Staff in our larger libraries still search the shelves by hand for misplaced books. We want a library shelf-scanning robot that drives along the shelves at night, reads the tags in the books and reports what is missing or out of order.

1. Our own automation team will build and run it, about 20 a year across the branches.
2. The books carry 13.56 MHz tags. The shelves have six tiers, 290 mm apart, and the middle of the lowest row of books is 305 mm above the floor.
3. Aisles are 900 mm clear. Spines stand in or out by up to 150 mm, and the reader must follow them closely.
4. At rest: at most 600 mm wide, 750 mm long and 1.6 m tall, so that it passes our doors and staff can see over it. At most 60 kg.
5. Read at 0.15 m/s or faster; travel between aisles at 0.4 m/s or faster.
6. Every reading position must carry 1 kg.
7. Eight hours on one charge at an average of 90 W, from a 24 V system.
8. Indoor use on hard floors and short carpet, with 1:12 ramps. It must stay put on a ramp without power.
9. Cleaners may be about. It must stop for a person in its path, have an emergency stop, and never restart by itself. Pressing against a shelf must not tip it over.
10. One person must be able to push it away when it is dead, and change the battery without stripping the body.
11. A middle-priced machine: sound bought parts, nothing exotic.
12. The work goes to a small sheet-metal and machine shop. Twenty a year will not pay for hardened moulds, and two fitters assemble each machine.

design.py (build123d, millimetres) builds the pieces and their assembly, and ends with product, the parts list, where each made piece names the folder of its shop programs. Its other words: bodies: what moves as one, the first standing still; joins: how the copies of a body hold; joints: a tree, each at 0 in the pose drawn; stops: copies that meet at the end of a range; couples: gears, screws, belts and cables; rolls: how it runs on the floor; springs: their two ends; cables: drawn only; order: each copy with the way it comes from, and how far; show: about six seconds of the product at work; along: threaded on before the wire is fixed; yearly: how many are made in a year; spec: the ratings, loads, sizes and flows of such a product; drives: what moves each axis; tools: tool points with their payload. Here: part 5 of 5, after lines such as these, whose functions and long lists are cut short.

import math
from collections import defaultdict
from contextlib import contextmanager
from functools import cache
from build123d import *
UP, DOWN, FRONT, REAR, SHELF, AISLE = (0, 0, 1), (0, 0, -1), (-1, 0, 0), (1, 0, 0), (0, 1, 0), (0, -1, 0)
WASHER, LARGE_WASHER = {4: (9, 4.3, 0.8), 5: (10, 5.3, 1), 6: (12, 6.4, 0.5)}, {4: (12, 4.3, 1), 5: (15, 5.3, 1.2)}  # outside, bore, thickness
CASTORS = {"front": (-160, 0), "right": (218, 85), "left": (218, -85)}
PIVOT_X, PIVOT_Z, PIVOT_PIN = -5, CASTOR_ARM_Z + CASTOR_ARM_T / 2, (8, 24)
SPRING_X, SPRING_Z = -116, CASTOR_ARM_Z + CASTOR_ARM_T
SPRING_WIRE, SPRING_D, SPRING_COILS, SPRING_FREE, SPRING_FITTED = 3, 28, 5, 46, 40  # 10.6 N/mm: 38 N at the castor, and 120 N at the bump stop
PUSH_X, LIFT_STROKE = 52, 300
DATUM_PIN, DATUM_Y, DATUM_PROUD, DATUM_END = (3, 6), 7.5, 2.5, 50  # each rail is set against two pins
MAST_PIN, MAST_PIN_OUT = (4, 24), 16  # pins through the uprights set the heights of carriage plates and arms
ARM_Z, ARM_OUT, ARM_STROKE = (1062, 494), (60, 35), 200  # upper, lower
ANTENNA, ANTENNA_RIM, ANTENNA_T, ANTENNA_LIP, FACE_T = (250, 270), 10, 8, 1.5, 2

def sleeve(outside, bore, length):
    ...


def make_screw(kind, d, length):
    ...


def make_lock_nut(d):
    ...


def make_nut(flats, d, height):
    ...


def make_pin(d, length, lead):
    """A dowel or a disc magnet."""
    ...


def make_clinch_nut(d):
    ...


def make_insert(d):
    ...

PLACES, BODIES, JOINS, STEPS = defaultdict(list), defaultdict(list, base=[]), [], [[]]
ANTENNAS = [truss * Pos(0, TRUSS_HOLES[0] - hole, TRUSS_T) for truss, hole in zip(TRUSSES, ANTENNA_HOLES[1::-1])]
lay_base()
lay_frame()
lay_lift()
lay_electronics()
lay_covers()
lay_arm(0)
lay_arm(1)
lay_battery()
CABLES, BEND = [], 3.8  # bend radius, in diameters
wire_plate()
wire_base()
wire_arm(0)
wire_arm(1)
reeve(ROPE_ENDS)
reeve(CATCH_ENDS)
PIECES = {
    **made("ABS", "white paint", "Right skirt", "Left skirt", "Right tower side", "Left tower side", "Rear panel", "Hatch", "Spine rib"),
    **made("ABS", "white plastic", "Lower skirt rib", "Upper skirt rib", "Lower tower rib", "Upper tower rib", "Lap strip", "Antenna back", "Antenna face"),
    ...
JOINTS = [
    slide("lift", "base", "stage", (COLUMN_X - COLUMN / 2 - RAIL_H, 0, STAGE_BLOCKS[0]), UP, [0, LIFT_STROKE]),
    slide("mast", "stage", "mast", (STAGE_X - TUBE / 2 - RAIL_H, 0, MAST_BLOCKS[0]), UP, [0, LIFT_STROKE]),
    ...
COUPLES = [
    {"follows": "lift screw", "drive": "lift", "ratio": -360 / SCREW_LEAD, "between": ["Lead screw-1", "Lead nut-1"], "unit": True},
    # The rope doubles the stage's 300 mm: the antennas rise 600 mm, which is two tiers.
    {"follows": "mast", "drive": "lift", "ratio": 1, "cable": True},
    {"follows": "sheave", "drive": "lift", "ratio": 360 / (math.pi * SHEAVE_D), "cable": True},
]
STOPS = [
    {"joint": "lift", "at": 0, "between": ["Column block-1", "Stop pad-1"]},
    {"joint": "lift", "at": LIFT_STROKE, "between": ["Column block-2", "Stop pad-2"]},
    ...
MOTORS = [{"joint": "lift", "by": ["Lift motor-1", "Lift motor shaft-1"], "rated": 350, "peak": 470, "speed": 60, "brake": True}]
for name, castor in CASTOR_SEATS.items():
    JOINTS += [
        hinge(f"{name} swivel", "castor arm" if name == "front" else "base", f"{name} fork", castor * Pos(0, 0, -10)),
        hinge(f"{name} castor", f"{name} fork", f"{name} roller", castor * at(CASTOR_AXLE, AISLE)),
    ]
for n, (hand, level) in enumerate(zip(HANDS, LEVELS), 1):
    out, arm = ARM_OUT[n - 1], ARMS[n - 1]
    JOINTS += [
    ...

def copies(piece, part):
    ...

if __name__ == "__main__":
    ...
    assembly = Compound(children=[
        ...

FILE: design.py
        *copies("Cap screw M3x10", make_screw("Cap screw", 3, 10)),  # Cap screw M3x10
        *copies("Cap screw M3x12", make_screw("Cap screw", 3, 12)),  # Cap screw M3x12
        *copies("Cap screw M3x25", make_screw("Cap screw", 3, 25)),  # Cap screw M3x25
        *copies("Cap screw M3x6", make_screw("Cap screw", 3, 6)),  # Cap screw M3x6
        *copies("Cap screw M3x8", make_screw("Cap screw", 3, 8)),  # Cap screw M3x8
        *copies("Cap screw M4x14", make_screw("Cap screw", 4, 14)),  # Cap screw M4x14
        *copies("Cap screw M4x16", make_screw("Cap screw", 4, 16)),  # Cap screw M4x16
        *copies("Cap screw M4x20", make_screw("Cap screw", 4, 20)),  # Cap screw M4x20
        *copies("Cap screw M4x25", make_screw("Cap screw", 4, 25)),  # Cap screw M4x25
        *copies("Cap screw M5x10", make_screw("Cap screw", 5, 10)),  # Cap screw M5x10
        *copies("Cap screw M5x12", make_screw("Cap screw", 5, 12)),  # Cap screw M5x12
        *copies("Cap screw M5x14", make_screw("Cap screw", 5, 14)),  # Cap screw M5x14
        *copies("Cap screw M5x20", make_screw("Cap screw", 5, 20)),  # Cap screw M5x20
        *copies("Cap screw M5x8", make_screw("Cap screw", 5, 8)),  # Cap screw M5x8
        *copies("Cap screw M6x16", make_screw("Cap screw", 6, 16)),  # Cap screw M6x16
        *copies("Cap screw M6x70", make_screw("Cap screw", 6, 70)),  # Cap screw M6x70
        *copies("Clinch nut M4", make_clinch_nut(4)),  # Clinch nut M4
        *copies("Clinch nut M5", make_clinch_nut(5)),  # Clinch nut M5
        *copies("Clinch nut M6", make_clinch_nut(6)),  # Clinch nut M6
        *copies("Countersunk screw M3x10", make_screw("Countersunk screw", 3, 10)),  # Countersunk screw M3x10
        *copies("Countersunk screw M3x12", make_screw("Countersunk screw", 3, 12)),  # Countersunk screw M3x12
        *copies("Countersunk screw M3x8", make_screw("Countersunk screw", 3, 8)),  # Countersunk screw M3x8
        *copies("Countersunk screw M4x16", make_screw("Countersunk screw", 4, 16)),  # Countersunk screw M4x16
        *copies("Countersunk screw M4x20", make_screw("Countersunk screw", 4, 20)),  # Countersunk screw M4x20
        *copies("Countersunk screw M4x25", make_screw("Countersunk screw", 4, 25)),  # Countersunk screw M4x25
        *copies("Countersunk screw M5x16", make_screw("Countersunk screw", 5, 16)),  # Countersunk screw M5x16
        *copies("Dowel 3x6", make_pin(*DATUM_PIN, 0.3)),  # Dowel 3x6
        *copies("Dowel 4x24", make_pin(*MAST_PIN, 0.4)),  # Dowel 4x24
        *copies("Dowel 8x24", make_pin(*PIVOT_PIN, 0.8)),  # Dowel 8x24
        *copies("Insert M3x6", make_insert(3)),  # Insert M3x6
        *copies("Insert M4x6", make_insert(4)),  # Insert M4x6
        *copies("Large washer M4", sleeve(*LARGE_WASHER[4])),  # Large washer M4
        *copies("Large washer M5", sleeve(*LARGE_WASHER[5])),  # Large washer M5
        *copies("Lock nut M3", make_lock_nut(3)),  # Lock nut M3
        *copies("Lock nut M5", make_lock_nut(5)),  # Lock nut M5
        *copies("Lock nut M8", make_lock_nut(8)),  # Lock nut M8
        *copies("Nut M4", make_nut(7, 4, 3.2)),  # Nut M4
        *copies("Nylon screw M3x16", make_screw("Button screw", 3, 16)),  # Nylon screw M3x16
        *copies("Set screw M3x5", make_screw("Set screw", 3, 5)),  # Set screw M3x5
        *copies("Set screw M4x6", make_screw("Set screw", 4, 6)),  # Set screw M4x6
        *copies("Washer M4", sleeve(*WASHER[4])),  # Washer M4
        *copies("Washer M5", sleeve(*WASHER[5])),  # Washer M5
        *copies("Wave washer M6", sleeve(*WASHER[6])),  # Wave washer M6
    ])

product = {
    "name": "AuRoSS library shelf-scanning robot",
    "yearly": 20,
    "pieces": PIECES,
    "bodies": BODIES,
    "joins": JOINS,
    "joints": JOINTS,
    "stops": STOPS,
    "couples": COUPLES,
    "drives": MOTORS,
    "springs": [{"copy": "Castor spring-1", "from": ["castor arm", [SPRING_X, 0, SPRING_Z]], "to": ["base", [SPRING_X, 0, SPRING_Z + SPRING_FITTED]]}],
    "rolls": {"along": REAR, "wheels": [["right wheel", "Tyre-1"], ["left wheel", "Tyre-2"], *([f"{name} castor", f"Castor wheel-{n}"] for n, name in enumerate(CASTORS, 1))]},
    "tools": [{"on": f"Antenna frame-{n}", "at": list((antenna * Pos(0, 0, ANTENNA_T)).position), "payload_kg": 1} for n, antenna in enumerate(ANTENNAS, 1)],
    "cables": CABLES,
    "order": STEPS[0],
    "show": [
        {"move": {"upper arm": 120, "lower arm": 145}, "seconds": 0.7},
        {"move": {"roll": 240, "upper arm": 80, "lower arm": 105}, "seconds": 1.2},
        {"move": {"upper arm": -ARM_OUT[0], "lower arm": -ARM_OUT[1]}, "seconds": 0.7},
        {"move": {"lift": LIFT_STROKE}, "seconds": 1.6},
        {"move": {"upper arm": 120, "lower arm": 145}, "seconds": 0.7},
        {"move": {"roll": 480, "upper arm": 80, "lower arm": 105}, "seconds": 1.2},
    ],
    "spec": {"grams": 50000, "volts": 24, "watts": 90, "run_hours": 8},
}
